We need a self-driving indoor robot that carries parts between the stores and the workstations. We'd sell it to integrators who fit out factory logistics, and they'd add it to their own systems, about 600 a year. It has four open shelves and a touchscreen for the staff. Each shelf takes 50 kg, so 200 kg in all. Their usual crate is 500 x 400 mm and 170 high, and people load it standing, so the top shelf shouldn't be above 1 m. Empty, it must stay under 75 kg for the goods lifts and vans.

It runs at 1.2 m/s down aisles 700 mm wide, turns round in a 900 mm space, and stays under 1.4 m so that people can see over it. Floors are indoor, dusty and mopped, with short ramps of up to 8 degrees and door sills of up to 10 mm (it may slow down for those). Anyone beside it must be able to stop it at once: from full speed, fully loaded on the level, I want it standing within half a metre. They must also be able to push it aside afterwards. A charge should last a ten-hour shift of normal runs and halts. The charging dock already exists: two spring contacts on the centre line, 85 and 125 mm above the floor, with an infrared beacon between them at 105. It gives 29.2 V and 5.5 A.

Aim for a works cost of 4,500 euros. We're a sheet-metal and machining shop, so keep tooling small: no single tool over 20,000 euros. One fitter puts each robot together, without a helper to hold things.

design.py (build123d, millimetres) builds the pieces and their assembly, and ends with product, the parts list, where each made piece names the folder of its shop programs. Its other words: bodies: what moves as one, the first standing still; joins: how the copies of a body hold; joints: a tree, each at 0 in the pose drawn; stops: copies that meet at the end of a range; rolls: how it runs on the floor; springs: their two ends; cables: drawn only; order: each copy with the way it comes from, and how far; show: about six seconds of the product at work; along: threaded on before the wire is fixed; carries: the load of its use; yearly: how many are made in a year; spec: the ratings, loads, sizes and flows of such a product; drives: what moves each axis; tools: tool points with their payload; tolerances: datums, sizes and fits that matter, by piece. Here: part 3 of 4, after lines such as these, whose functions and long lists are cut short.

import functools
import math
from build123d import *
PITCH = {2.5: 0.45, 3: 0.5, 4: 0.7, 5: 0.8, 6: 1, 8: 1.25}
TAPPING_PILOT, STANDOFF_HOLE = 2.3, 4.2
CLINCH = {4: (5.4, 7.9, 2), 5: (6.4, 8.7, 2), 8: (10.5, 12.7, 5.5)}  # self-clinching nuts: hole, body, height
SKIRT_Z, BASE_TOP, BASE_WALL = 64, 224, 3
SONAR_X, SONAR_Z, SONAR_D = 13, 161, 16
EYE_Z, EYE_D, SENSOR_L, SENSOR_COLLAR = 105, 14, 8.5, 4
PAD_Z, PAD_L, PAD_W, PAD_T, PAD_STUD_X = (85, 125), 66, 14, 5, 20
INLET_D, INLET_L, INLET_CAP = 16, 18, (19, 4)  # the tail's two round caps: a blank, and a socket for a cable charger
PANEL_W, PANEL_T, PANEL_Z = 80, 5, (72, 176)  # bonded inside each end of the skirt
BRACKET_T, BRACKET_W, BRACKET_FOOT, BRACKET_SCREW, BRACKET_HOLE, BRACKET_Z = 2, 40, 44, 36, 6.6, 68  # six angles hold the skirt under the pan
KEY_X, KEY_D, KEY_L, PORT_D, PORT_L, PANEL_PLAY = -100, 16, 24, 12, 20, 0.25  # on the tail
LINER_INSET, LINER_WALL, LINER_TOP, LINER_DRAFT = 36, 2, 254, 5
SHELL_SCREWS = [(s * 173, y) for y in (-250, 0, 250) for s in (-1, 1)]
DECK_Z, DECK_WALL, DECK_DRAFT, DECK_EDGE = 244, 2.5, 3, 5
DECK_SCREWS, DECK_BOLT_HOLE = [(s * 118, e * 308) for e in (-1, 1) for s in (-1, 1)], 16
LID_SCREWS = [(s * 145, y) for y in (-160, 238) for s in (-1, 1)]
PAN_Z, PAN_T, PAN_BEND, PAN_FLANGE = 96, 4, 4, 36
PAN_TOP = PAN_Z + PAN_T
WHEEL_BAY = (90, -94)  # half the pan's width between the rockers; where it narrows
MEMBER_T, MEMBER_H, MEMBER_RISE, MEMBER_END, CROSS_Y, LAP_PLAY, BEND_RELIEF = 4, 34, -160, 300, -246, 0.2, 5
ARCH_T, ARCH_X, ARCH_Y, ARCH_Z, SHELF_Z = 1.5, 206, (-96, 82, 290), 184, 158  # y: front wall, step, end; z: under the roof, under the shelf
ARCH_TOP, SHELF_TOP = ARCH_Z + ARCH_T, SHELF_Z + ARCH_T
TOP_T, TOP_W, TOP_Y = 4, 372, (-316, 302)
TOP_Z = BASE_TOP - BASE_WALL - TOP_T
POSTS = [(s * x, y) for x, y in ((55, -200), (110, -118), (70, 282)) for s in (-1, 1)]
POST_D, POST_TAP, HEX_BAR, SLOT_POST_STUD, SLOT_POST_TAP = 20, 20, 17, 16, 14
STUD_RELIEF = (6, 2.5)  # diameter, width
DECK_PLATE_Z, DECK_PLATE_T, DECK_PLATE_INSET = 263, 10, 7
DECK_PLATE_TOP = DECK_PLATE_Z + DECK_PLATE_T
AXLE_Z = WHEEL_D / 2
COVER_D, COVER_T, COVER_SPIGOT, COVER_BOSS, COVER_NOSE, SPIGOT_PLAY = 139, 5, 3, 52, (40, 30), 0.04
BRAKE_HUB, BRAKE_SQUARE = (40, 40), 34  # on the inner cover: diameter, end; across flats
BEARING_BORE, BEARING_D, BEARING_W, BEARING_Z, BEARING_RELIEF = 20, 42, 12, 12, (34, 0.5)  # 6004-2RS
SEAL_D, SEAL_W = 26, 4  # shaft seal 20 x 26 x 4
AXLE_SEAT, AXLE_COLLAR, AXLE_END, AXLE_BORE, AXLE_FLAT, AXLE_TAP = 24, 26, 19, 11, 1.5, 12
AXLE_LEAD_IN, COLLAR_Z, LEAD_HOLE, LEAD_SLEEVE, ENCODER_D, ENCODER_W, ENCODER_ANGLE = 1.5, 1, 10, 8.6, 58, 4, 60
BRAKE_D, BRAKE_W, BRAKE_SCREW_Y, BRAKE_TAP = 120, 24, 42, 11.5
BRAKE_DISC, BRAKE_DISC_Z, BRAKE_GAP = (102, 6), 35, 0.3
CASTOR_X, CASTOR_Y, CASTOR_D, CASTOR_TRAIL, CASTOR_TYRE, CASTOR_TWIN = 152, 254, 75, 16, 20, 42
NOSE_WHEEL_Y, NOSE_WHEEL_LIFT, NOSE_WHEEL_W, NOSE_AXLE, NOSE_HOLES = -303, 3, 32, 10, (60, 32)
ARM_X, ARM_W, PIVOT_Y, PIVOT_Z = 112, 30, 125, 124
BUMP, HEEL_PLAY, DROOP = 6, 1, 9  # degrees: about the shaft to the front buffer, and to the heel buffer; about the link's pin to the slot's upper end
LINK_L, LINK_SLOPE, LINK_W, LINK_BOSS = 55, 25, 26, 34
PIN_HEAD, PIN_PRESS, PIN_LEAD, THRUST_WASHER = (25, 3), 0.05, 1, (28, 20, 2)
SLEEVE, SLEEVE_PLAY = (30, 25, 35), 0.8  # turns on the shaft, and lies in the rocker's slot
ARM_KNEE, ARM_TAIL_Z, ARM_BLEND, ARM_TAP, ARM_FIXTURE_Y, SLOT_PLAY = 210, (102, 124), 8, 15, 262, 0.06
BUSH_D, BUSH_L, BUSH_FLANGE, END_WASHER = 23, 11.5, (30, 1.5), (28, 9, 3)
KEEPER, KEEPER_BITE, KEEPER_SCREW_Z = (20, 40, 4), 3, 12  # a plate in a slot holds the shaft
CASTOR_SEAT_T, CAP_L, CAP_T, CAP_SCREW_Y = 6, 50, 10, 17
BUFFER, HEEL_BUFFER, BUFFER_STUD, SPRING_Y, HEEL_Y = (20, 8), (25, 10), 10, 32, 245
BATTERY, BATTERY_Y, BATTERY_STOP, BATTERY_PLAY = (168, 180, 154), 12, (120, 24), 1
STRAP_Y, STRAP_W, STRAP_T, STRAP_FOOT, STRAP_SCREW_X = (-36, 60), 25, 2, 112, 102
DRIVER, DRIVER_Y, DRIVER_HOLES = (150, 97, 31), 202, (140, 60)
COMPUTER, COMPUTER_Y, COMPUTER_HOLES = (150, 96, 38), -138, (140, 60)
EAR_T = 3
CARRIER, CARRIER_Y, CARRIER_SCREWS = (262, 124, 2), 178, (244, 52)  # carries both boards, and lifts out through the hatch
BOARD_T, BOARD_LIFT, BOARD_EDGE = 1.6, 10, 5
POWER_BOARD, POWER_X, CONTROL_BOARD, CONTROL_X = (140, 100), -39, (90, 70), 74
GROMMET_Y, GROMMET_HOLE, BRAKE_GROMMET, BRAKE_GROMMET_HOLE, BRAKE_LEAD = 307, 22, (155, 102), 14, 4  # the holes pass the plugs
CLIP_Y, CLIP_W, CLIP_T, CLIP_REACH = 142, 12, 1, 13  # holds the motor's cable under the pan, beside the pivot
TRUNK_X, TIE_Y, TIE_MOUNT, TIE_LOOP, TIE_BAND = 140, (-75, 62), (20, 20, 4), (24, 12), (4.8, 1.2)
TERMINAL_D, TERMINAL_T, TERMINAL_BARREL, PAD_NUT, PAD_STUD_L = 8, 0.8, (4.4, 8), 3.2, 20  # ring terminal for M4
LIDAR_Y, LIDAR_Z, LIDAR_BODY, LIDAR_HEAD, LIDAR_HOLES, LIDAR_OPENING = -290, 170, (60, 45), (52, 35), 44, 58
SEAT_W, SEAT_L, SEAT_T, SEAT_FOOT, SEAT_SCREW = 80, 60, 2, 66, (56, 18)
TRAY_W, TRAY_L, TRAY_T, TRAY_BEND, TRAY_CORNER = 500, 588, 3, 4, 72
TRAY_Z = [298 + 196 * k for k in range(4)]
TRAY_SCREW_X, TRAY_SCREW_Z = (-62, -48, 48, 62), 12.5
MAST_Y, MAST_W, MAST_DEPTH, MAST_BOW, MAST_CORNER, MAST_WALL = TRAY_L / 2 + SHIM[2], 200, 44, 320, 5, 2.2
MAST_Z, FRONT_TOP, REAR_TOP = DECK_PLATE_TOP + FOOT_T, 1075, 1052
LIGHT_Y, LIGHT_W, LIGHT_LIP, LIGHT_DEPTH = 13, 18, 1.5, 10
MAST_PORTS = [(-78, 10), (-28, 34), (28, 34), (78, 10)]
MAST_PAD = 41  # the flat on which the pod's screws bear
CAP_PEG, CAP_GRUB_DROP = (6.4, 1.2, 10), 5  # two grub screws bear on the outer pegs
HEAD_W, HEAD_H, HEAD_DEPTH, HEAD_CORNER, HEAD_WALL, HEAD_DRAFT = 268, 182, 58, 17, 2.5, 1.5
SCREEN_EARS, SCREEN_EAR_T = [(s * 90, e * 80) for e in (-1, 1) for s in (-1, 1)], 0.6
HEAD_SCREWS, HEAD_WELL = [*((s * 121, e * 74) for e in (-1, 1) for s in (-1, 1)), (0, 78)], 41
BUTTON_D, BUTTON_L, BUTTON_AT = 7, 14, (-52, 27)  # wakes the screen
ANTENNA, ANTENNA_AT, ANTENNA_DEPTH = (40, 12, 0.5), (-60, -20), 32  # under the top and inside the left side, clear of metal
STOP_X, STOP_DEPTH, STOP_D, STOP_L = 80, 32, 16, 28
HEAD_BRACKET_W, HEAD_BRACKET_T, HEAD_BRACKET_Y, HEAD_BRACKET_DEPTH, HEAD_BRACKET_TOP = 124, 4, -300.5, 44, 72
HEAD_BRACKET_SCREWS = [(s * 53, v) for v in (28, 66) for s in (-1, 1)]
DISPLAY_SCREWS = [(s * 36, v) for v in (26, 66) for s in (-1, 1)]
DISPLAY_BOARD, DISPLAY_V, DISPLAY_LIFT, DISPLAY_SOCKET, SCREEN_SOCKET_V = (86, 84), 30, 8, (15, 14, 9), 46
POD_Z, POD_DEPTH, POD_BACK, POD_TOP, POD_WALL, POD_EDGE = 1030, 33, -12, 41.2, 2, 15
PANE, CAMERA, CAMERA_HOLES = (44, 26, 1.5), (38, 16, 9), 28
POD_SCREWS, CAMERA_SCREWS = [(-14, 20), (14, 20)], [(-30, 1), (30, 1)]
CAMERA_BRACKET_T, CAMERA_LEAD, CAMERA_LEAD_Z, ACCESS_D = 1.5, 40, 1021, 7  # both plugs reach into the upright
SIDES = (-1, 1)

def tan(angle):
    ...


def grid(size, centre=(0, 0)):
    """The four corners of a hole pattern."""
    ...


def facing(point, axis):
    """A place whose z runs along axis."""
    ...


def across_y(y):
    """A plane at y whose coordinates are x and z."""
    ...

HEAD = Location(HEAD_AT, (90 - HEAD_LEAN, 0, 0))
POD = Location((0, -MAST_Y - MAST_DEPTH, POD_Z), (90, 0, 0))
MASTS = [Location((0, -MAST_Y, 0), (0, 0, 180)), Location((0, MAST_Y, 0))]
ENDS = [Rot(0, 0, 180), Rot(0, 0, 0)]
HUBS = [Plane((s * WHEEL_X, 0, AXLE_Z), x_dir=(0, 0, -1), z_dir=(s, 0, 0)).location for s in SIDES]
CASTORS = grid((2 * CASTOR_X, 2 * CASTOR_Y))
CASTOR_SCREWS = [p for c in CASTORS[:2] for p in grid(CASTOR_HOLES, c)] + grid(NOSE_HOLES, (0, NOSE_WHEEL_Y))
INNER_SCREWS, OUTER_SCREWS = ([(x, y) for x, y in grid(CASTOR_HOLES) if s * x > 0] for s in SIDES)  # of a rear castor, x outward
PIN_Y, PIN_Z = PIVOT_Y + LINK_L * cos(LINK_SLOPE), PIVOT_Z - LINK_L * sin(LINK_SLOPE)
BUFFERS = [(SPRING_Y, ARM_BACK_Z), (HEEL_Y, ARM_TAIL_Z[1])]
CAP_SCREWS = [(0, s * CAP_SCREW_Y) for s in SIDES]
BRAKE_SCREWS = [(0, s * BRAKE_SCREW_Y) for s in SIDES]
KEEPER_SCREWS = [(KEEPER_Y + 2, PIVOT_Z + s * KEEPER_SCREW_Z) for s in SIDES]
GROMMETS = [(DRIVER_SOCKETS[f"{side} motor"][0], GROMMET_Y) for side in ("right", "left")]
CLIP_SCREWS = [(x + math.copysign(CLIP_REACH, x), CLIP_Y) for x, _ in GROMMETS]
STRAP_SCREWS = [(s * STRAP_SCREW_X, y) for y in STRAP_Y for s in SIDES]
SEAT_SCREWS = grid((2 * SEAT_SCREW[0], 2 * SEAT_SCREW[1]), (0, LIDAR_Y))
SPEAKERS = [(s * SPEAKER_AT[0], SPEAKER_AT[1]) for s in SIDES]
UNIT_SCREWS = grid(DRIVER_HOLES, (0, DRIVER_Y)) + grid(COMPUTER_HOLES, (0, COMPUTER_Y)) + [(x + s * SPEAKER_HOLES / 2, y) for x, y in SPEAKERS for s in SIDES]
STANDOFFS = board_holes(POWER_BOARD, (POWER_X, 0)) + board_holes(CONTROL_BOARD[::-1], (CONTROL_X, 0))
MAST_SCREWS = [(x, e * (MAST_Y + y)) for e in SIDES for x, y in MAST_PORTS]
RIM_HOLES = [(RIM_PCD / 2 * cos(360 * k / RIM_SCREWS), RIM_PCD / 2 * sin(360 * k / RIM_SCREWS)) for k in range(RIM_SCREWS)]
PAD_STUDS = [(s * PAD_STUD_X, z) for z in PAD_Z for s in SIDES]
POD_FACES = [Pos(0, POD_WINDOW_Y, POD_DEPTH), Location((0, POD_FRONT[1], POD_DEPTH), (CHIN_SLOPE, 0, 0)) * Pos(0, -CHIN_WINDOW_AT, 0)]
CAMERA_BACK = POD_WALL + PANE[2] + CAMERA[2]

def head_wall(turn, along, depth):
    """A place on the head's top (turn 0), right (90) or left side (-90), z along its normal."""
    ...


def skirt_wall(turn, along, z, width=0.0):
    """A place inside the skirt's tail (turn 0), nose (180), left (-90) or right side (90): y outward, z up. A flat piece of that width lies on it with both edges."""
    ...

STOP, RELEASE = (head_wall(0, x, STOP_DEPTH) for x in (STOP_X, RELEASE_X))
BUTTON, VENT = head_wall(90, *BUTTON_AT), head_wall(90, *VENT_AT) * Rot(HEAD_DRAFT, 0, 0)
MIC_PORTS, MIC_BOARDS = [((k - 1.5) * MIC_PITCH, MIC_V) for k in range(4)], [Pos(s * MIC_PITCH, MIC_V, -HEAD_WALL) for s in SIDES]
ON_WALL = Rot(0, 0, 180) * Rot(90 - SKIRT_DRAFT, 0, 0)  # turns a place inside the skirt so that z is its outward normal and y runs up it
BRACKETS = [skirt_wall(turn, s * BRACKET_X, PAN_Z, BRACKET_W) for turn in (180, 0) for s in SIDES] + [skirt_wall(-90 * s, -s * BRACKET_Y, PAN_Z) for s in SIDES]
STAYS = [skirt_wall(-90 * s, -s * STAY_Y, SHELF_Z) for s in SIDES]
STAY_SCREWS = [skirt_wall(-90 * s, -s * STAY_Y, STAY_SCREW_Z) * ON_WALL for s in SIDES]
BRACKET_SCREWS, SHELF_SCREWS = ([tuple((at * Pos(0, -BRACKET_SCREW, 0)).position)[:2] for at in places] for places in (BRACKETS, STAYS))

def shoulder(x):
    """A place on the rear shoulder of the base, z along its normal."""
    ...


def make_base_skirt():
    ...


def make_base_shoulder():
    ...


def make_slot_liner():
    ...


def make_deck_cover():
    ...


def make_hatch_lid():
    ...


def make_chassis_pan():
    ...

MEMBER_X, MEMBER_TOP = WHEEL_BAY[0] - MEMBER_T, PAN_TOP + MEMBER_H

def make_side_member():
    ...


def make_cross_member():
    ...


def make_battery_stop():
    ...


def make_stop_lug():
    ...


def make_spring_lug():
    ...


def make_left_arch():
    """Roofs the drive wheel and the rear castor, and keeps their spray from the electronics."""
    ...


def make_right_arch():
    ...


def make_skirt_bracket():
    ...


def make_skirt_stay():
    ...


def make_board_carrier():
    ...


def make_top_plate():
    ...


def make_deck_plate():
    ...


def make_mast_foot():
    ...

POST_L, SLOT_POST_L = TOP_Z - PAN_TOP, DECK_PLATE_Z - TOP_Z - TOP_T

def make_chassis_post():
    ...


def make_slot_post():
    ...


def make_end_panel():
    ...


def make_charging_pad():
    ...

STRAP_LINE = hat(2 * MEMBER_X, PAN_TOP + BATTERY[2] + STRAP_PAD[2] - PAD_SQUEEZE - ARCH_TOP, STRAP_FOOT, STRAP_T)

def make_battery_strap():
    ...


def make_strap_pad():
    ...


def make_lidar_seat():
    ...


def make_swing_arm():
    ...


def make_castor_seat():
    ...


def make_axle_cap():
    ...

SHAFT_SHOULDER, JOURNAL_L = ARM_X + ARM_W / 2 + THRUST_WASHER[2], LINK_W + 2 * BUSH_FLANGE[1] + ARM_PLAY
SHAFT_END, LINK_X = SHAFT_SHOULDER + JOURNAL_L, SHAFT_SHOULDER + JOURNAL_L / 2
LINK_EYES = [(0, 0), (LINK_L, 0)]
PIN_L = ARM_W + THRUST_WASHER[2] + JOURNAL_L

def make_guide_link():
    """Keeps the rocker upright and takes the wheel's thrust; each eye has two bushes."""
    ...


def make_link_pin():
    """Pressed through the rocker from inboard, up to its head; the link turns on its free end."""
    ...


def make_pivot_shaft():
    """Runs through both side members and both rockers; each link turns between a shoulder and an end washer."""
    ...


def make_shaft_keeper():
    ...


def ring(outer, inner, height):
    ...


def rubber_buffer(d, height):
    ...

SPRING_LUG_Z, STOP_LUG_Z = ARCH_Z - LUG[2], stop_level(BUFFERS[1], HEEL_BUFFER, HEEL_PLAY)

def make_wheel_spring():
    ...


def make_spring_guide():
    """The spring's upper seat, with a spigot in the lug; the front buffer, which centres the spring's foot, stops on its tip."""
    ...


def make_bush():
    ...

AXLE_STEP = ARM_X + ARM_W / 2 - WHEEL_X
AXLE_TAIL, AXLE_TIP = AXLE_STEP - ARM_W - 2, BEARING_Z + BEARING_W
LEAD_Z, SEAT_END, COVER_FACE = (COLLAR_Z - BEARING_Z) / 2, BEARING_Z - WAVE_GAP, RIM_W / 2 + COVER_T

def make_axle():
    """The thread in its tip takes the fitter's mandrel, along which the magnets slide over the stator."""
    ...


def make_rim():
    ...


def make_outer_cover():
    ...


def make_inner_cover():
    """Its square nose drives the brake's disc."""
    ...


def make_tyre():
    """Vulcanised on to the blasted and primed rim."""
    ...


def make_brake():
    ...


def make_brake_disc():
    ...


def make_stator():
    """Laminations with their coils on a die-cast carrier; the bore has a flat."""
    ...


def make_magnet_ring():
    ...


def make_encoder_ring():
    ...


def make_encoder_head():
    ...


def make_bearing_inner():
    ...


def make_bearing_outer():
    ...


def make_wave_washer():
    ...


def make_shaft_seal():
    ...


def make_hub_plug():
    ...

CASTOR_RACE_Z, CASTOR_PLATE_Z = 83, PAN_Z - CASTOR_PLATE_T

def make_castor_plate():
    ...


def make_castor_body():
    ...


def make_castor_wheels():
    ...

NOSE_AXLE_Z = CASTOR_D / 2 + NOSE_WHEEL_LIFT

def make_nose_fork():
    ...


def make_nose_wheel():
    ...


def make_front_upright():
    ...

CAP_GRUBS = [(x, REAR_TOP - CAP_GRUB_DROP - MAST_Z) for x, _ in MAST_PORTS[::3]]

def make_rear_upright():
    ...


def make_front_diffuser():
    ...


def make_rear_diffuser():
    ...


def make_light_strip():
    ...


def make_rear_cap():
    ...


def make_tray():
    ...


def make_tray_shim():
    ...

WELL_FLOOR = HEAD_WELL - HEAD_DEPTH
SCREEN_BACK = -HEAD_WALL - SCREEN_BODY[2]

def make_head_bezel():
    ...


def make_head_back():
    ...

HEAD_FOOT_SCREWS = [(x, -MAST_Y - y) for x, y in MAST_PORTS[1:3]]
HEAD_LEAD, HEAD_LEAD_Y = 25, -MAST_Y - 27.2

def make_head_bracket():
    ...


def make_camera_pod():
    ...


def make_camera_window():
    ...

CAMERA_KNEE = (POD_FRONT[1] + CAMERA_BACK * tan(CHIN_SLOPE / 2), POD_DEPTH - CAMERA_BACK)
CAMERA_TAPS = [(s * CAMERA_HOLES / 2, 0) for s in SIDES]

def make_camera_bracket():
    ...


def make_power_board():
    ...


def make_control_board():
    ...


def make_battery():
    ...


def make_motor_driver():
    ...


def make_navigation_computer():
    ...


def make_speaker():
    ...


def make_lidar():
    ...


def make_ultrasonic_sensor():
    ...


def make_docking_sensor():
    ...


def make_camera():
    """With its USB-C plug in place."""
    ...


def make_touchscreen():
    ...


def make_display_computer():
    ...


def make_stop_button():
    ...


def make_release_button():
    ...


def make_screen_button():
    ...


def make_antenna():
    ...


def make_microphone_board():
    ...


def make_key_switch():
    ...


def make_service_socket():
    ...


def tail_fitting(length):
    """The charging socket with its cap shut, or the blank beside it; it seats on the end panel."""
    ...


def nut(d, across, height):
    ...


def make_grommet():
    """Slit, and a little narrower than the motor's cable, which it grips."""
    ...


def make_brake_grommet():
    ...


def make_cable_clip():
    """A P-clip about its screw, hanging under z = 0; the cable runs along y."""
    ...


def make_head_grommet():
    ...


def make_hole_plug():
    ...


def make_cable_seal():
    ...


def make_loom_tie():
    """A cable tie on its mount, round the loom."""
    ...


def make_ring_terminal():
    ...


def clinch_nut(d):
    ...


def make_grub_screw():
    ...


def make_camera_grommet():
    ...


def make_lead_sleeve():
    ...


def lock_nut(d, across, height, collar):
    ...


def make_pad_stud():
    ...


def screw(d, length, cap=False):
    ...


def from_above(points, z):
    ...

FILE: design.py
def from_below(points, z):
    return [Location((x, y, z), (180, 0, 0)) for x, y in points]


FLIP = Rot(180, 0, 0)
ALONG_X = Rot(0, 90, 0)
ARMS = [Pos(s * ARM_X, 0, 0) for s in SIDES]
PANELS = [skirt_wall(turn, 0, EYE_Z, PANEL_W) * ON_WALL * Pos(0, -EYE_Z, -PANEL_T) for turn in (180, 0)]
COVERS = [hub * side for hub in HUBS for side in (Pos(), FLIP)]
BRAKES = [hub * end for hub, end in zip(HUBS, ENDS)]
LINKS = [Pos(s * LINK_X, PIVOT_Y, PIVOT_Z) * Plane.YZ.location * Rot(0, 0, -LINK_SLOPE) for s in SIDES]
PINS = [facing((s * (ARM_X - ARM_W / 2), PIN_Y, PIN_Z), (s, 0, 0)) for s in SIDES]
SEATS = [Pos(x, y, 0) * end for (x, y), end in zip(CASTORS[2:], ENDS)]
SHAFT = Pos(0, PIVOT_Y, PIVOT_Z) * Plane.YZ.location
SHAFT_ENDS = [facing((s * SHAFT_END, PIVOT_Y, PIVOT_Z), (s, 0, 0)) for s in SIDES]
JOURNAL_ENDS = SHAFT_ENDS + [at * Pos(0, 0, PIN_L) for at in PINS]
BLANK, INLET = (PANELS[1] * Pos(s * SONAR_X, SONAR_Z, PANEL_T) for s in SIDES)
CARRIER_HOLES = grid(CARRIER_SCREWS, (0, CARRIER_Y))
BRAKE_GROMMETS = [(s * BRAKE_GROMMET[0], BRAKE_GROMMET[1]) for s in SIDES]
ANTENNAS = [head_wall(turn, along, ANTENNA_DEPTH) * Pos(0, 0, -HEAD_WALL) for turn, along in zip((0, -90), ANTENNA_AT)]
LIGHTS = [mast * Location((s * (MAST_W / 2 - LIGHT_DEPTH), LIGHT_Y, MAST_Z), (0, 0, -90 * s)) for mast in MASTS for s in SIDES]
TERMINALS = [PANELS[1] * Pos(x, z, -PAD_NUT - TERMINAL_T) for x, z in PAD_STUDS[1::2]]
GRUB_TIP = MAST_PORTS[0][1] - CAP_PEG[0] / 2 - (CAP_PEG[2] - CAP_GRUB_DROP) * tan(0.5) + 0.02
CAP_Z = AXLE_Z - AXLE_END / 2 + AXLE_FLAT - CAP_T
ON_CARRIER = Pos(0, CARRIER_Y, SHELF_TOP)
POWER, CONTROL = ON_CARRIER * Pos(POWER_X, 0, BOARD_LIFT), ON_CARRIER * Location((CONTROL_X, 0, BOARD_LIFT), (0, 0, 90))
DISPLAY = HEAD * Pos(0, 0, DISPLAY_LIFT - HEAD_BRACKET_DEPTH)

if __name__ == "__main__":
    chassis_post, slot_post, mast_foot, end_panel, pad, strap = make_chassis_post(), make_slot_post(), make_mast_foot(), make_end_panel(), make_charging_pad(), make_battery_strap()
    side_member, battery_stop, lug, bracket, stay, shim = make_side_member(), make_battery_stop(), make_stop_lug(), make_skirt_bracket(), make_skirt_stay(), make_tray_shim()
    arm, axle_cap, castor_seat, buffer, bush, end_washer = make_swing_arm(), make_axle_cap(), make_castor_seat(), rubber_buffer(*BUFFER), make_bush(), ring(*END_WASHER)
    link, link_pin, thrust_washer, shaft_sleeve, heel_buffer = make_guide_link(), make_link_pin(), ring(*THRUST_WASHER), ring(*SLEEVE), rubber_buffer(*HEEL_BUFFER)
    spring, spring_guide, spring_lug, tail_nut, microphones = make_wheel_spring(), make_spring_guide(), make_spring_lug(), nut(INLET_D, 19, 3), make_microphone_board()
    axle, rim, outer_cover, inner_cover, tyre, stator, magnets = make_axle(), make_rim(), make_outer_cover(), make_inner_cover(), make_tyre(), make_stator(), make_magnet_ring()
    encoder_ring, encoder_head, inner_ring, outer_ring, seal, plug = make_encoder_ring(), make_encoder_head(), make_bearing_inner(), make_bearing_outer(), make_shaft_seal(), make_hub_plug()
    wave_washer, brake, brake_disc, brake_grommet, clip, antenna = make_wave_washer(), make_brake(), make_brake_disc(), make_brake_grommet(), make_cable_clip(), make_antenna()
    castor_plate, castor_body, castor_wheels = make_castor_plate(), make_castor_body(), make_castor_wheels()
    tray, front_diffuser, rear_diffuser, strip, window, camera = make_tray(), make_front_diffuser(), make_rear_diffuser(), make_light_strip(), make_camera_window(), make_camera()
    speaker, sonar, eye, pan_grommet, pad_stud, pad_nut = make_speaker(), make_ultrasonic_sensor(), make_docking_sensor(), make_grommet(), make_pad_stud(), lock_nut(4, 7, PAD_NUT, 5)
    strap_pad, sleeve, clinch = make_strap_pad(), make_lead_sleeve(), {d: clinch_nut(d) for d in CLINCH}
    cable_seal, tie, terminal, terminal_nut, hole_plug, grub = make_cable_seal(), make_loom_tie(), make_ring_terminal(), nut(4, 7, PAD_NUT), make_hole_plug(), make_grub_screw()
    board_standoff, standoff = ring(STANDOFF_HOLE, 3, BOARD_LIFT), ring(STANDOFF_HOLE, 3, DISPLAY_LIFT)
    assembly = Compound(children=[
        Pos(0, 0, PAN_Z) * make_chassis_pan(),  # Chassis pan-1
        *[Plane.YZ.offset(x).location * side_member for x in (-WHEEL_BAY[0], MEMBER_X)],  # Side member
        Pos(0, CROSS_Y + MEMBER_T / 2, PAN_TOP) * Plane.XZ.location * make_cross_member(),  # Cross member-1
        *[Pos(0, BATTERY_Y, PAN_TOP) * end * across_y(BATTERY[1] / 2 + BATTERY_PLAY + MEMBER_T).location * battery_stop for end in ENDS],  # Battery stop
        *[Pos(s * WHEEL_BAY[0], HEEL_Y, STOP_LUG_Z) * end * lug for s, end in zip(SIDES, ENDS)],  # Stop lug
        *[Pos(s * WHEEL_BAY[0], SPRING_Y, SPRING_LUG_Z) * end * spring_lug for s, end in zip(SIDES, ENDS)],  # Spring lug
        Pos() * make_right_arch(),  # Right arch-1
        Pos() * make_left_arch(),  # Left arch-1
        *[at * clinch[5] for at in from_below(STRAP_SCREWS, ARCH_Z) + from_below(CARRIER_HOLES, SHELF_Z) + from_above(SHELF_SCREWS, SHELF_TOP)],  # Arch nut
        *[at * chassis_post for at in from_above(POSTS, PAN_TOP)],  # Chassis post
        *[at * screw(8, 20, True) for at in from_below(POSTS, PAN_Z)],  # Post screw
        Pos(0, 0, TOP_Z) * make_top_plate(),  # Top plate-1
        *[at * clinch[4] for at in from_below(SHELL_SCREWS, TOP_Z)],  # Shell nut
        *[Pos(s * TRUNK_X, y, ARCH_TOP) * tie for s in SIDES for y in TIE_Y],  # Loom tie
        *[at * slot_post for at in from_above(POSTS, TOP_Z + TOP_T)],  # Slot post
        Pos(0, 0, DECK_PLATE_Z) * make_deck_plate(),  # Deck plate-1
        *[at * screw(8, 20, True) for at in from_above(POSTS, DECK_PLATE_TOP)],  # Deck screw
        Pos() * make_base_skirt(),  # Base skirt-1
        *[at * bracket for at in BRACKETS],  # Skirt bracket
        *[at * stay for at in STAYS],  # Skirt stay
        *[at * Pos(0, 0, -BRACKET_T) * FLIP * clinch[5] for at in STAY_SCREWS],  # Stay nut
        *[at * Pos(0, 0, BASE_WALL) * screw(5, 10) for at in STAY_SCREWS],  # Stay screw
        *[at * screw(5, 10) for at in from_below(BRACKET_SCREWS, PAN_Z - BRACKET_T) + from_below(SHELF_SCREWS, SHELF_Z - BRACKET_T)],  # Skirt screw
        Pos() * make_base_shoulder(),  # Base shoulder-1
        Pos() * make_slot_liner(),  # Slot liner-1
        *[at * screw(4, 12) for at in from_above(SHELL_SCREWS, BASE_TOP + LINER_WALL)],  # Shell screw
        Pos() * make_deck_cover(),  # Deck cover-1

        *[at * screw(4, 12) for at in from_above(DECK_SCREWS, DECK_PLATE_TOP + DECK_WALL)],  # Deck cover screw
        Pos(0, 0, DECK_PLATE_TOP) * make_hatch_lid(),  # Hatch lid-1
        *[at * screw(4, 12) for at in from_above(LID_SCREWS, DECK_PLATE_TOP + DECK_WALL)],  # Lid screw
        *[at * clinch[8] for at in from_above(CASTOR_SCREWS, PAN_TOP) + [seat * place for seat in SEATS for place in from_above(OUTER_SCREWS, ARM_TAIL_Z[0])]],  # Castor nut
        *[at * castor_plate for at in from_above(CASTORS, 0)],  # Castor plate
        *[at * castor_body for at in from_above(CASTORS, 0)],  # Castor body
        *[at * Pos(0, -CASTOR_TRAIL, 0) * ALONG_X * castor_wheels for at in from_above(CASTORS, CASTOR_D / 2)],  # Castor wheels
        Pos(0, NOSE_WHEEL_Y, 0) * make_nose_fork(),  # Nose fork-1
        Pos(0, NOSE_WHEEL_Y, NOSE_AXLE_Z) * ALONG_X * make_nose_wheel(),  # Nose wheel-1
        *[at * screw(8, 16, True) for at in from_below(CASTOR_SCREWS, CASTOR_PLATE_Z) + [seat * place for seat in SEATS for place in from_below(OUTER_SCREWS, CASTOR_PLATE_Z)]],  # Castor screw
        *[at * Pos(0, 0, PAN_Z) * castor_seat for at in SEATS],  # Castor seat
        *[at * place * screw(8, 30, True) for at in SEATS for place in from_below(INNER_SCREWS, CASTOR_PLATE_Z)],  # Rocker screw
        SHAFT * make_pivot_shaft(),  # Pivot shaft-1
        Plane.YZ.offset(MEMBER_X - KEEPER[2]).location * make_shaft_keeper(),  # Shaft keeper-1
        *[facing((MEMBER_X - KEEPER[2], y, z), (-1, 0, 0)) * screw(5, 10) for y, z in KEEPER_SCREWS],  # Keeper screw
        *[at * end_washer for at in JOURNAL_ENDS],  # Pivot washer
        *[at * Pos(0, 0, END_WASHER[2]) * screw(8, 16, True) for at in JOURNAL_ENDS],  # Pivot screw
        *[at * arm for at in ARMS],  # Swing arm
        *[at * Pos(0, 0, -JOURNAL_L - SLEEVE[2]) * shaft_sleeve for at in SHAFT_ENDS],  # Shaft sleeve
        *[at * link_pin for at in PINS],  # Link pin
        *[at * Pos(0, 0, ARM_W) * thrust_washer for at in PINS],  # Thrust washer
        *[at * link for at in LINKS],  # Guide link
        *[at * facing((x, y, s * LINK_W / 2), (0, 0, s)) * bush for at in LINKS for s in SIDES for x, y in LINK_EYES],  # Pivot bush
        *[at * Pos(0, 0, CAP_Z) * axle_cap for at in ARMS],  # Axle cap
        *[at * place * screw(6, 20, True) for at in ARMS for place in from_below(CAP_SCREWS, CAP_Z)],  # Axle cap screw
        *[at * Pos(0, *BUFFERS[0]) * buffer for at in ARMS],  # Buffer
        *[at * Pos(0, *BUFFERS[1]) * heel_buffer for at in ARMS],  # Heel buffer
        *[at * Pos(0, *BUFFERS[0]) * spring for at in ARMS],  # Wheel spring
        *[at * Pos(0, SPRING_Y, SPRING_LUG_Z) * spring_guide for at in ARMS],  # Spring guide
        *[at * axle for at in HUBS],  # Axle
        *[at * Pos(AXLE_BORE / 2, 0, LEAD_Z) * ALONG_X * sleeve for at in HUBS],  # Lead sleeve
        *[at * Pos(0, 0, AXLE_TAIL) * cable_seal for at in HUBS],  # Cable seal
        *[at * stator for at in HUBS],  # Stator
        *[at * magnets for at in HUBS],  # Magnet ring
        *[at * rim for at in HUBS],  # Rim
        *[at * tyre for at in HUBS],  # Tyre
        *[at * outer_cover for at in COVERS[::2]],  # Outer cover
        *[at * inner_cover for at in COVERS[1::2]],  # Inner cover
        *[at * place * screw(4, 12) for at in COVERS for place in from_above(RIM_HOLES, COVER_FACE)],  # Hub screw
        *[at * Pos(0, 0, SEAT_END) * wave_washer for at in HUBS],  # Wave washer
        *[at * Pos(0, 0, BEARING_Z) * inner_ring for at in COVERS],  # Bearing inner ring
        *[at * Pos(0, 0, BEARING_Z) * outer_ring for at in COVERS],  # Bearing outer ring
        *[at * Pos(0, 0, COVER_NOSE[1] - SEAL_W - 0.5) * plug for at in COVERS[::2]],  # Hub plug
        *[at * Pos(0, 0, BRAKE_HUB[1] - SEAL_W - 0.5) * seal for at in COVERS[1::2]],  # Shaft seal
        *[at * Pos(0, 0, BEARING_Z + 0.5) * encoder_ring for at in COVERS[1::2]],  # Encoder ring
        *[at * Rot(0, 0, ENCODER_ANGLE) * encoder_head for at in HUBS],  # Encoder head
        *[at * brake for at in BRAKES],  # Brake
        *[at * Pos(0, 0, -BRAKE_DISC_Z) * brake_disc for at in HUBS],  # Brake disc
        *[at * place * screw(6, 40) for at in HUBS for place in from_below(BRAKE_SCREWS, AXLE_STEP - ARM_W)],  # Brake screw
        *[at * brake_grommet for at in from_above(BRAKE_GROMMETS, SHELF_Z)],  # Brake grommet
        *[at * pan_grommet for at in from_above(GROMMETS, PAN_Z)],  # Grommet
        *[at * end * clip for at, end in zip(from_above(CLIP_SCREWS, PAN_Z), ENDS)],  # Cable clip
        *[at * screw(4, 6) for at in from_below(CLIP_SCREWS, PAN_Z - 2 * CLIP_T)],  # Clip screw
        Pos(0, BATTERY_Y, PAN_TOP) * make_battery(),  # Battery-1
        *[Pos(0, y, ARCH_TOP) * strap for y in STRAP_Y],  # Battery strap
        *[Pos(0, y, ARCH_TOP + STRAP_LINE[2][1]) * strap_pad for y in STRAP_Y],  # Strap pad
        *[at * screw(5, 10) for at in from_above(STRAP_SCREWS, ARCH_TOP + STRAP_T)],  # Strap screw
        Pos(0, DRIVER_Y, PAN_TOP) * make_motor_driver(),  # Motor driver-1
        Pos(0, COMPUTER_Y, PAN_TOP) * make_navigation_computer(),  # Navigation computer-1
        *[at * speaker for at in from_above(SPEAKERS, PAN_TOP)],  # Speaker
        *[at * screw(4, 8) for at in from_above(UNIT_SCREWS, PAN_TOP + EAR_T)],  # Unit screw
        ON_CARRIER * make_board_carrier(),  # Board carrier-1
        *[at * screw(5, 8) for at in from_above(CARRIER_HOLES, SHELF_TOP + CARRIER[2])],  # Carrier screw
        *[ON_CARRIER * at * board_standoff for at in from_above(STANDOFFS, 0)],  # Board standoff
        POWER * make_power_board(),  # Power board-1
        CONTROL * make_control_board(),  # Control board-1
        *[ON_CARRIER * at * screw(3, 6) for at in from_above(STANDOFFS, BOARD_LIFT + BOARD_T)],  # Board screw
        Pos(0, LIDAR_Y, PAN_TOP) * make_lidar_seat(),  # Lidar seat-1
        *[at * screw(4, 6) for at in from_above(SEAT_SCREWS, PAN_TOP + SEAT_T)],  # Seat screw
        Pos(0, LIDAR_Y, LIDAR_Z) * make_lidar(),  # Lidar-1
        *[at * screw(3, 6) for at in from_below(grid((LIDAR_HOLES, LIDAR_HOLES), (0, LIDAR_Y)), LIDAR_Z - SEAT_T)],  # Lidar screw
        *[at * end_panel for at in PANELS],  # End panel
        *[PANELS[0] * Pos(s * SONAR_X, SONAR_Z, 0) * sonar for s in SIDES],  # Ultrasonic sensor
        *[at * Pos(0, EYE_Z, 0) * eye for at in PANELS],  # Docking sensor
        *[PANELS[1] * Pos(0, z, PANEL_T) * pad for z in PAD_Z],  # Charging pad
        *[PANELS[1] * at * pad_stud for at in from_below(PAD_STUDS, PANEL_T + PAD_T)],  # Pad stud
        *[PANELS[1] * at * terminal_nut for at in from_below(PAD_STUDS[1::2], 0)],  # Terminal nut
        *[at * terminal for at in TERMINALS],  # Ring terminal
        *[PANELS[1] * Pos(x, z, -(PAD_NUT + TERMINAL_T) * (x > 0)) * FLIP * pad_nut for x, z in PAD_STUDS],  # Pad nut
        INLET * tail_fitting(INLET_L),  # Charging socket-1
        BLANK * tail_fitting(2 * PANEL_T),  # Blanking plug-1
        *[at * Pos(0, 0, -PANEL_T) * FLIP * tail_nut for at in (INLET, BLANK)],  # Tail nut
        shoulder(KEY_X) * make_key_switch(),  # Key switch-1
        shoulder(KEY_X) * Pos(0, 0, -BASE_WALL - 0.04) * FLIP * nut(KEY_D, 19, 3),  # Key switch nut-1
        shoulder(0) * make_service_socket(),  # Service socket-1
        shoulder(0) * Pos(0, 0, -BASE_WALL - 0.03) * FLIP * nut(PORT_D, 15, 3),  # Socket nut-1
        *[at * Pos(0, 0, DECK_PLATE_TOP) * mast_foot for at in MASTS],  # Mast foot
        MASTS[0] * Pos(0, 0, MAST_Z) * make_front_upright(),  # Front upright-1
        MASTS[1] * Pos(0, 0, MAST_Z) * make_rear_upright(),  # Rear upright-1
        *[at * screw(8, 30, True) for at in from_below(MAST_SCREWS, DECK_PLATE_Z)],  # Upright screw
        *[at * strip for at in LIGHTS],  # Light strip
        *[at * front_diffuser for at in LIGHTS[:2]],  # Front diffuser
        *[at * rear_diffuser for at in LIGHTS[2:]],  # Rear diffuser
        MASTS[1] * Pos(0, 0, REAR_TOP) * make_rear_cap(),  # Rear cap-1
        *[MASTS[1] * facing((x, GRUB_TIP - 6, MAST_Z + z), (0, -1, 0)) * grub for x, z in CAP_GRUBS],  # Cap grub screw
        *[Pos(0, 0, z) * tray for z in TRAY_Z],  # Tray
        *[Pos(0, 0, z) * end * across_y(MAST_Y).location * shim for z in TRAY_Z for end in ENDS],  # Tray shim
        *[facing((x, e * (TRAY_L / 2 - TRAY_T), z + TRAY_SCREW_Z), (0, -e, 0)) * screw(5, 10) for z in TRAY_Z for e in SIDES for x in TRAY_SCREW_X],  # Tray screw
        POD * Pos(0, CAMERA_LEAD_Z - POD_Z, MAST_PAD - MAST_DEPTH) * make_camera_grommet(),  # Camera grommet-1
        POD * make_camera_pod(),  # Camera pod-1
        *[POD * at * screw(2.9, 9.5) for at in from_below(POD_SCREWS, MAST_PAD - MAST_DEPTH)],  # Pod screw
        *[POD * at * hole_plug for at in from_below(POD_SCREWS, -MAST_DEPTH)],  # Hole plug
        *[POD * at * Pos(0, 0, -POD_WALL - PANE[2]) * window for at in POD_FACES],  # Camera window
        *[POD * at * Pos(0, 0, -CAMERA_BACK) * camera for at in POD_FACES],  # Camera
        POD * make_camera_bracket(),  # Camera bracket-1
        *[POD * at * place * screw(3, 6) for at in POD_FACES for place in from_below(CAMERA_TAPS, -CAMERA_BACK - CAMERA_BRACKET_T)],  # Camera screw
        *[POD * at * screw(2.9, 9.5) for at in from_below(CAMERA_SCREWS, CAMERA_KNEE[1] - CAMERA_BRACKET_T)],  # Camera bracket screw
        HEAD * make_head_back(),  # Head back-1
        Pos() * make_head_bracket(),  # Head bracket-1
        Pos(0, HEAD_LEAD_Y, FRONT_TOP) * make_head_grommet(),  # Head grommet-1
        *[HEAD * at * screw(2.9, 13) for at in from_above(HEAD_BRACKET_SCREWS, HEAD_BRACKET_T - HEAD_BRACKET_DEPTH)],  # Head bracket screw
        *[at * screw(8, 20, True) for at in from_above(HEAD_FOOT_SCREWS, FRONT_TOP + HEAD_BRACKET_T)],  # Head foot screw
        *[HEAD * at * standoff for at in from_above(DISPLAY_SCREWS, -HEAD_BRACKET_DEPTH)],  # Display standoff
        DISPLAY * make_display_computer(),  # Display computer-1
        *[DISPLAY * at * screw(3, 6) for at in from_above(DISPLAY_SCREWS, BOARD_T)],  # Display screw
        HEAD * STOP * make_stop_button(),  # Stop button-1
        HEAD * STOP * Pos(0, 0, -HEAD_WALL) * FLIP * nut(STOP_D, 19, 3),  # Stop button nut-1
        HEAD * RELEASE * make_release_button(),  # Release button-1
        HEAD * RELEASE * Pos(0, 0, -HEAD_WALL) * FLIP * nut(STOP_D, 19, 3),  # Release button nut-1
        HEAD * BUTTON * make_screen_button(),  # Screen button-1
        HEAD * BUTTON * Pos(0, 0, -HEAD_WALL) * FLIP * nut(BUTTON_D, 10, 2),  # Screen button nut-1
        *[HEAD * at * antenna for at in ANTENNAS],  # Antenna
        HEAD * make_head_bezel(),  # Head bezel-1
        *[HEAD * at * microphones for at in MIC_BOARDS],  # Microphone board
        HEAD * make_touchscreen(),  # Touchscreen-1
        *[HEAD * at * screw(2.9, 6.5) for at in from_below(SCREEN_EARS, SCREEN_BACK)],  # Screen screw
        *[HEAD * at * screw(2.9, 9.5) for at in from_below(HEAD_SCREWS, WELL_FLOOR)],  # Head screw
    ])


def copies(name, *span):
    """Copies 1 to n, or first to last."""
    first, last = span if len(span) > 1 else (1, span[0])
    return [f"{name}-{k}" for k in range(first, last + 1)]


def put(names, way=None, travel=40):
    names = [names] if isinstance(names, str) else names
    return {"put": names, "from": list(way), "travel": travel} if way else {"put": names}


def group(name, *steps):
    return {"group": name, "steps": list(steps)}


def way(frame, local=(0, 0, 1)):
    """A direction of a frame, in the product."""
    return [round(v, 6) for v in (frame * Pos(*local)).position - frame.position]


def made(material, finish, **more):
    return {"material": material, "finish": finish, **more}


def bought(name, finish, material, grams, **more):
    return {"bought": name, "finish": finish, "material": material, "grams": grams, **more}


def thread(male, d, pitch, start, end):
    return {"male": male, "d": d, "pitch": pitch, "from": list(start), "to": list(end)}


WHITE_COAT, WHITE, BLACK_COAT, BLACK = "white paint", "white plastic", "black paint", "black plastic"
MADE = {
    "Chassis pan": made("mild steel S235", BLACK_COAT),
    "Chassis post": made("aluminium 6061-T6", "aluminium", threads=[thread(False, 8, PITCH[8], (0, 0, POST_L), (0, 0, POST_L - POST_TAP)), thread(False, 8, PITCH[8], (0, 0, 0), (0, 0, POST_TAP))]),
    "Top plate": made("aluminium 5052-H32", "aluminium"),
    # The slot post's stud goes into the chassis post with thread lock
    "Slot post": made("free-cutting steel 11SMnPb30", "zinc steel", threads=[thread(True, 8, PITCH[8], (0, 0, -STUD_RELIEF[1]), (0, 0, -SLOT_POST_STUD)), thread(False, 8, PITCH[8], (0, 0, SLOT_POST_L), (0, 0, SLOT_POST_L - SLOT_POST_TAP))]),
    "Deck plate": made("aluminium 6061-T6", "aluminium"),
    "Base skirt": made("ABS", WHITE),
    "Base shoulder": made("ABS", WHITE),
    "Slot liner": made("ABS", BLACK),
    "Deck cover": made("ABS", WHITE),
    "Side member": made("mild steel S235", BLACK_COAT),
    "Pivot shaft": made("steel C45", "blackened steel"),
    "Swing arm": made("aluminium 6061-T6", "aluminium"),
    "Axle cap": made("mild steel S235", "zinc steel"),
    "Castor seat": made("mild steel S235", "zinc steel"),
    "Shaft keeper": made("mild steel S235", "zinc steel"),
    "Axle": made("steel C45", "blackened steel"),
    "Rim": made("aluminium 6061-T6", "aluminium"),
    "Outer cover": made("aluminium 6061-T6", "#303032 paint"),
    "Tyre": made("rubber NR", "black rubber"),
    "Battery strap": made("mild steel S235", "zinc steel"),
    "Power board": made("FR4", "green"),
    "Control board": made("FR4", "green"),
    "Lidar seat": made("mild steel S235", "zinc steel"),
    "End panel": made("ABS", WHITE),
    "Charging pad": made("brass C260", "nickel"),
    "Mast foot": made("aluminium 5052-H32", "aluminium"),
    "Front upright": made("aluminium 6063-T6", WHITE_COAT),
    "Rear upright": made("aluminium 6063-T6", WHITE_COAT),
    "Front diffuser": made("PC", "#a5e0dc plastic"),
    "Rear diffuser": made("PC", "#a5e0dc plastic"),
    "Rear cap": made("ABS", WHITE),
    "Tray": made("aluminium 5052-H32", WHITE_COAT),
    "Camera pod": made("ABS", WHITE),
    "Camera window": made("acrylic", BLACK),
    "Camera bracket": made("mild steel S235", "zinc steel"),
    "Head back": made("PC-ABS", WHITE),
    "Head bracket": made("mild steel S235", "zinc steel"),
    "Head bezel": made("PC-ABS", WHITE),
    "Hatch lid": made("ABS", WHITE),
    "Inner cover": made("aluminium 6061-T6", "#303032 paint"),
    "Cross member": made("mild steel S235", BLACK_COAT),
    "Battery stop": made("mild steel S235", BLACK_COAT),
    "Stop lug": made("mild steel S235", BLACK_COAT),
    "Right arch": made("mild steel S235", BLACK_COAT),
    "Left arch": made("mild steel S235", BLACK_COAT),
    "Skirt bracket": made("mild steel S235", "zinc steel"),
    "Skirt stay": made("mild steel S235", "zinc steel"),
    "Board carrier": made("aluminium 5052-H32", "aluminium"),
    "Tray shim": made("aluminium 5052-H32", "aluminium"),
    "Guide link": made("aluminium 6061-T6", "aluminium"),
    "Link pin": made("steel C45", "blackened steel"),
    "Wheel spring": made("spring steel", "zinc steel"),
    "Spring guide": made("acetal (POM)", BLACK),
    "Spring lug": made("mild steel S235", BLACK_COAT),
}
STANDARD = {
    "ISO4762 M8x30 thread lock": ["Upright screw", "Rocker screw"],
    "ISO4762 M8x20 thread lock": ["Post screw", "Deck screw", "Head foot screw"],
    "ISO4762 M8x16 thread lock": ["Castor screw", "Pivot screw"],
    "ISO4762 M6x20 thread lock": ["Axle cap screw"],
    "ISO7380 M6x40 thread lock": ["Brake screw"],
    "ISO7380 M5x10 thread lock": ["Skirt screw", "Strap screw", "Keeper screw"],
    "ISO7380 M5x8 thread lock": ["Carrier screw"],
    "ISO7380 M4x12 nylon patch": ["Shell screw", "Deck cover screw", "Lid screw"],
    "ISO7380 M4x8 thread lock": ["Unit screw"],
    "ISO7380 M4x6 thread lock": ["Seat screw", "Clip screw"],
    "ISO7380 M3x6 nylon patch": ["Board screw", "Lidar screw", "Camera screw", "Display screw"],
    "ISO4026 M3x6 nylon patch": ["Cap grub screw"],
    "TAPPING 2.9x13": ["Head bracket screw"],
    "TAPPING 2.9x9.5": ["Pod screw", "Camera bracket screw", "Head screw"],
    "TAPPING 2.9x6.5": ["Screen screw"],
    "CLINCH M5": ["Arch nut", "Stay nut"],
    "CLINCH M4": ["Shell nut"],
    "STANDOFF M3x10": ["Board standoff"],
    "STANDOFF M3x8": ["Display standoff"],
    "STUD M4x20": ["Pad stud"],
    "ISO4032 M4": ["Terminal nut"],
    "ISO10511 M4": ["Pad nut"],
    "BEARING 6004": ["Bearing inner ring", "Bearing outer ring"],
}
# At 1 N m/A the driver's 30 A cover the peak, and the motor turns at 1.2 m/s on 15 V.
MOTOR = "frameless outer-rotor BLDC hub motor 24 V 250 W, 10 N m, 1 N m/A, 27 slots, 30 poles, with Hall sensors"
BRAKE = "spring-applied brake 25 N m, 24 V 6 W held, with economiser"
ENCODER = "magnetic ring encoder, 1024 lines"
CASTOR = "twin-wheel swivel castor 75 mm with ball races, 100 kg"
NOSE_CASTOR = "rigid castor 75 mm, polyurethane on a steel hub, 200 kg"
BOUGHT = {
    "Tray screw": {"bought": "ISO7380 M5x10 thread lock", "finish": "blackened steel"},
    "Hub screw": {"bought": "ISO7380 M4x12 thread lock", "finish": "blackened steel"},
    "Stay screw": {"bought": "ISO7380 M5x10 nylon patch", "finish": "zinc steel"},
    "Castor nut": bought("self-clinching nut M8", "zinc steel", "steel", 3.5, threads=[thread(False, 8, PITCH[8], (0, 0, CLINCH[8][2]), (0, 0, -0.9))]),
    "Stator": bought(MOTOR, "copper", "steel", 1160),
    "Magnet ring": bought(MOTOR, "steel", "steel", 435),
    "Brake": bought(BRAKE, "blackened steel", "steel", 1390, threads=[thread(False, 6, PITCH[6], (x, y, AXLE_STEP), (x, y, AXLE_STEP + BRAKE_TAP)) for x, y in BRAKE_SCREWS]),
    "Brake disc": bought(BRAKE, "grey plastic", "friction lining", 83),
    "Encoder ring": bought(ENCODER, BLACK, "ferrite", 10),
    "Encoder head": bought(ENCODER, "green plastic", "plastic", 3),
    "Wave washer": bought("wave spring washer 20.2 x 25 x 0.3, 1.6 high when free", "blackened steel", "spring steel", 0.5),
    "Shaft seal": bought("shaft seal 20 x 26 x 4 NBR", "black rubber", "rubber NBR", 2),
    "Hub plug": bought("sealing end cap 26 x 4 NBR", "black rubber", "rubber NBR", 3),
    "Pivot bush": bought("flanged plain bush 20 x 23 x 11.5, PTFE lined", "bronze", "phosphor bronze", 14),
    "Pivot washer": bought("washer DIN 440, 9 x 28 x 3", "zinc steel", "steel", 13),
    "Thrust washer": bought("support washer DIN 988, 20 x 28 x 2", "blackened steel", "spring steel", 4.7),
    "Shaft sleeve": bought("plain bush 25 x 30 x 35, oiled sintered bronze", "bronze", "sintered bronze", 50),
    "Buffer": bought("rubber buffer 20 x 8 with a stud M6 x 10", "black rubber", "rubber NR", 8, threads=[thread(True, 6, PITCH[6], (0, 0, 0), (0, 0, -BUFFER_STUD))]),
    "Heel buffer": bought("polyurethane buffer 25 x 10, 90 Shore A, with a stud M6 x 10", "black rubber", "TPU", 14, threads=[thread(True, 6, PITCH[6], (0, 0, 0), (0, 0, -BUFFER_STUD))]),
    "Grommet": bought("slit cable grommet 22 x 8.3", "black rubber", "rubber EPDM", 4),
    "Brake grommet": bought("slit cable grommet 14 x 3.8", "black rubber", "rubber EPDM", 1),
    "Cable clip": bought("P-clip 8.5 mm", BLACK, "PA6", 1),
    "Head grommet": bought("cable grommet 25 x 22.6", "black rubber", "rubber EPDM", 1),
    "Cable seal": bought("cable seal 11.5 x 8.3 x 12", "black rubber", "rubber NBR", 0.7),
    "Hole plug": bought("hole plug 7 mm", "white rubber", "silicone", 0.2),
    "Loom tie": bought("cable tie 4.8 mm on a self-adhesive mount", BLACK, "PA6", 2),
    "Ring terminal": bought("crimp ring terminal M4, 1.5 mm2", "tin", "copper", 1),
    "Camera grommet": bought("cable grommet 40 x 37.6", "black rubber", "rubber EPDM", 1),
    "Lead sleeve": bought("rubber sleeve 10.2 x 8.6 x 7.5", "black rubber", "rubber CR", 0.2),
    "Strap pad": bought("self-adhesive EPDM foam strip 20 x 6, 150 long", "black rubber", "foam", 3),
    "Castor plate": bought(CASTOR, "blackened steel", "steel", 300),
    "Castor body": bought(CASTOR, BLACK, "PA6-GF30", 150),
    "Castor wheels": bought(CASTOR, "#2b2b2b plastic", "PA6", 200),
    "Nose fork": bought(NOSE_CASTOR, "blackened steel", "steel", 240),
    "Nose wheel": bought(NOSE_CASTOR, "#2b2b2b plastic", "steel and polyurethane", 330),
    "Battery": bought("LiFePO4 battery 25.6 V 33 Ah with protection board, thermistor and charge gauge on RS-485", "#2a5db0 plastic", "plastic", 7150),
    "Motor driver": bought("two-channel servo driver 24 V, 15 A rated and 30 A peak a channel, CAN, safe torque off", "#303032 paint", "aluminium", 430),
    "Navigation computer": bought("fanless navigation computer 12 V 15 W with inertial sensor, RS-485 and audio amplifier", "aluminium", "aluminium", 560),
    "Speaker": bought("boxed speaker 8 ohm 5 W", BLACK, "plastic", 45),
    "Lidar": bought("2D lidar scanner 270 degrees 25 m, 12 V 2 W", BLACK, "plastic", 160, threads=[thread(False, 3, PITCH[3], (x, y, 0), (x, y, 8)) for x, y in grid((LIDAR_HOLES, LIDAR_HOLES))]),
    "Ultrasonic sensor": bought("ultrasonic sensor 40 kHz, 16 mm, 5 V", BLACK, "plastic", 5),
    "Docking sensor": bought("infrared docking sensor, 14 mm, 5 V", BLACK, "plastic", 4),
    "Key switch": bought("key switch 16 mm, 30 V 5 A", "chrome", "zinc", 30, threads=[thread(True, KEY_D, 1, (0, 0, 0), (0, 0, -KEY_L))]),
    "Key switch nut": bought("panel nut M16 x 1", "nickel", "brass", 3, threads=[thread(False, KEY_D, 1, (0, 0, 0), (0, 0, 3))]),
    "Service socket": bought("USB-C panel socket, M12", "grey plastic", "plastic", 8, threads=[thread(True, PORT_D, 1, (0, 0, 0), (0, 0, -PORT_L))]),
    "Socket nut": bought("panel nut M12 x 1", "nickel", "brass", 2, threads=[thread(False, PORT_D, 1, (0, 0, 0), (0, 0, 3))]),
    "Stop button": bought("emergency stop button 16 mm, latching, two NC contacts, 30 V 3 A", "red plastic", "plastic", 25, threads=[thread(True, STOP_D, 1, (0, 0, 0), (0, 0, -STOP_L))]),
    "Stop button nut": bought("panel nut M16 x 1", "nickel", "brass", 3, threads=[thread(False, STOP_D, 1, (0, 0, 0), (0, 0, 3))]),
    "Release button": bought("momentary push button 16 mm, one NO and one NC contact, 30 V 5 A", WHITE, "plastic", 12, threads=[thread(True, STOP_D, 1, (0, 0, 0), (0, 0, -STOP_L))]),
    "Release button nut": bought("panel nut M16 x 1", "nickel", "brass", 3, threads=[thread(False, STOP_D, 1, (0, 0, 0), (0, 0, 3))]),
    "Charging socket": bought("keyed two-pole panel socket M16 with cap, 60 V 10 A", WHITE, "plastic", 9, threads=[thread(True, INLET_D, 1, (0, 0, 0), (0, 0, -INLET_L))]),
    "Blanking plug": bought("screw blanking plug M16 x 1", WHITE, "PA6", 3, threads=[thread(True, INLET_D, 1, (0, 0, 0), (0, 0, -2 * PANEL_T))]),
    "Tail nut": bought("panel nut M16 x 1", "nickel", "brass", 3, threads=[thread(False, INLET_D, 1, (0, 0, 0), (0, 0, 3))]),
    "Light strip": bought("blue LED strip 12 V 2 W, 10 x 750, self-adhesive", "#40b0ff plastic", "plastic", 12),
    "Camera": bought("USB depth camera module 5 V 1.5 W", BLACK, "plastic", 12, threads=[thread(False, 3, PITCH[3], (x, y, 0), (x, y, 6)) for x, y in CAMERA_TAPS]),
    "Touchscreen": bought("10.1 inch touchscreen 1280 x 800, 4 W", "#141416 plastic", "glass and steel", 380),
    "Display computer": bought("display computer module 12 V 6 W with Wi-Fi and heat sink", "green plastic", "FR4", 90),
    "Antenna": bought("self-adhesive Wi-Fi antenna 2.4 and 5 GHz, 40 x 12", BLACK, "plastic", 1),
    "Microphone board": bought("two MEMS microphones 35 mm apart, 3.3 V, with a self-adhesive gasket", BLACK, "FR4", 1.5),
    "Screen button": bought("push button 7 mm, 24 V 0.1 A", "nickel", "brass", 3, threads=[thread(True, BUTTON_D, 0.75, (0, 0, 0), (0, 0, -BUTTON_L))]),
    "Screen button nut": bought("panel nut M7 x 0.75", "nickel", "brass", 0.8, threads=[thread(False, BUTTON_D, 0.75, (0, 0, 0), (0, 0, 2))]),
}

ABOVE, BELOW = (0, 0, 1), (0, 0, -1)
SIDE_NAMES = ("right", "left")
CASTOR_NAMES = ("front right", "front left", "rear right", "rear left")
ARCHES = ("Right arch-1", "Left arch-1")
HEEL_RIM = HEEL_Y + HEEL_BUFFER[0] / 2
LINK_HANGS = HEEL_PLAY - DROOP * (HEEL_RIM - PIN_Y) / (HEEL_RIM - PIVOT_Y)  # the link's angle with the wheel right down
BODIES, JOINTS, STOPS, SPRINGS, DRIVES, DRIVE_STEPS, SUSPENSION_STEPS = {"frame": ["Chassis pan-1"]}, [], [], [], [], [], []

JOINS = [
    # The frame is MIG welded in a jig: fillets of 3 mm, stitched along the arches.
    *([name, "Chassis pan-1", "weld"] for name in [*copies("Side member", 2), "Cross member-1", *copies("Battery stop", 2), *ARCHES]),
    *([name, f"Side member-{k}", "weld"] for k in (1, 2) for name in ["Cross member-1", ARCHES[k - 1], f"Stop lug-{k}", f"Spring lug-{k}"]),
    *([name, "Chassis pan-1", "press"] for name in copies("Castor nut", 12)),
    *([name, ARCHES[k % 2], "press"] for k, name in enumerate(copies("Arch nut", 10))),
    *([name, "Top plate-1", "press"] for name in copies("Shell nut", 6)),
    *([f"Stay nut-{k}", f"Skirt stay-{k}", "press"] for k in (1, 2)),
    *([name, "Board carrier-1", "press"] for name in copies("Board standoff", 8)),
    *([name, "Head bracket-1", "press"] for name in copies("Display standoff", 4)),
    *([name, f"Charging pad-{k // 2 + 1}", "press"] for k, name in enumerate(copies("Pad stud", 4))),
    *([name, "Chassis pan-1", "snap"] for name in copies("Grommet", 2)),
    *([name, arch, "snap"] for name, arch in zip(copies("Brake grommet", 2), ARCHES)),
    # Panels and brackets are bonded into the skirt with a tough methacrylate; the sensors and the pads locate the panels.
    *([name, "Base skirt-1", "glue"] for name in [*copies("End panel", 2), *copies("Skirt bracket", 6)]),
    *([name, "End panel-1", "glue"] for name in [*copies("Ultrasonic sensor", 2), "Docking sensor-1"]),
    ["Docking sensor-2", "End panel-2", "glue"],
    *([name, "Front upright-1" if k < 2 else "Rear upright-1", "glue"] for k, name in enumerate(copies("Light strip", 4))),
    *([name, "Camera pod-1", "glue"] for name in copies("Camera window", 2)),
    *([name, "Head back-1", "glue"] for name in copies("Antenna", 2)),
    *([name, "Head bezel-1", "glue"] for name in copies("Microphone board", 2)),
    ["Head grommet-1", "Head bracket-1", "snap"],
    *([name, "Front upright-1", "snap"] for name in ["Camera grommet-1", *copies("Hole plug", 2)]),
    *([name, ARCHES[k // 2], "glue"] for k, name in enumerate(copies("Loom tie", 4))),
    *([name, f"Battery strap-{k}", "glue"] for k, name in enumerate(copies("Strap pad", 2), 1)),
]
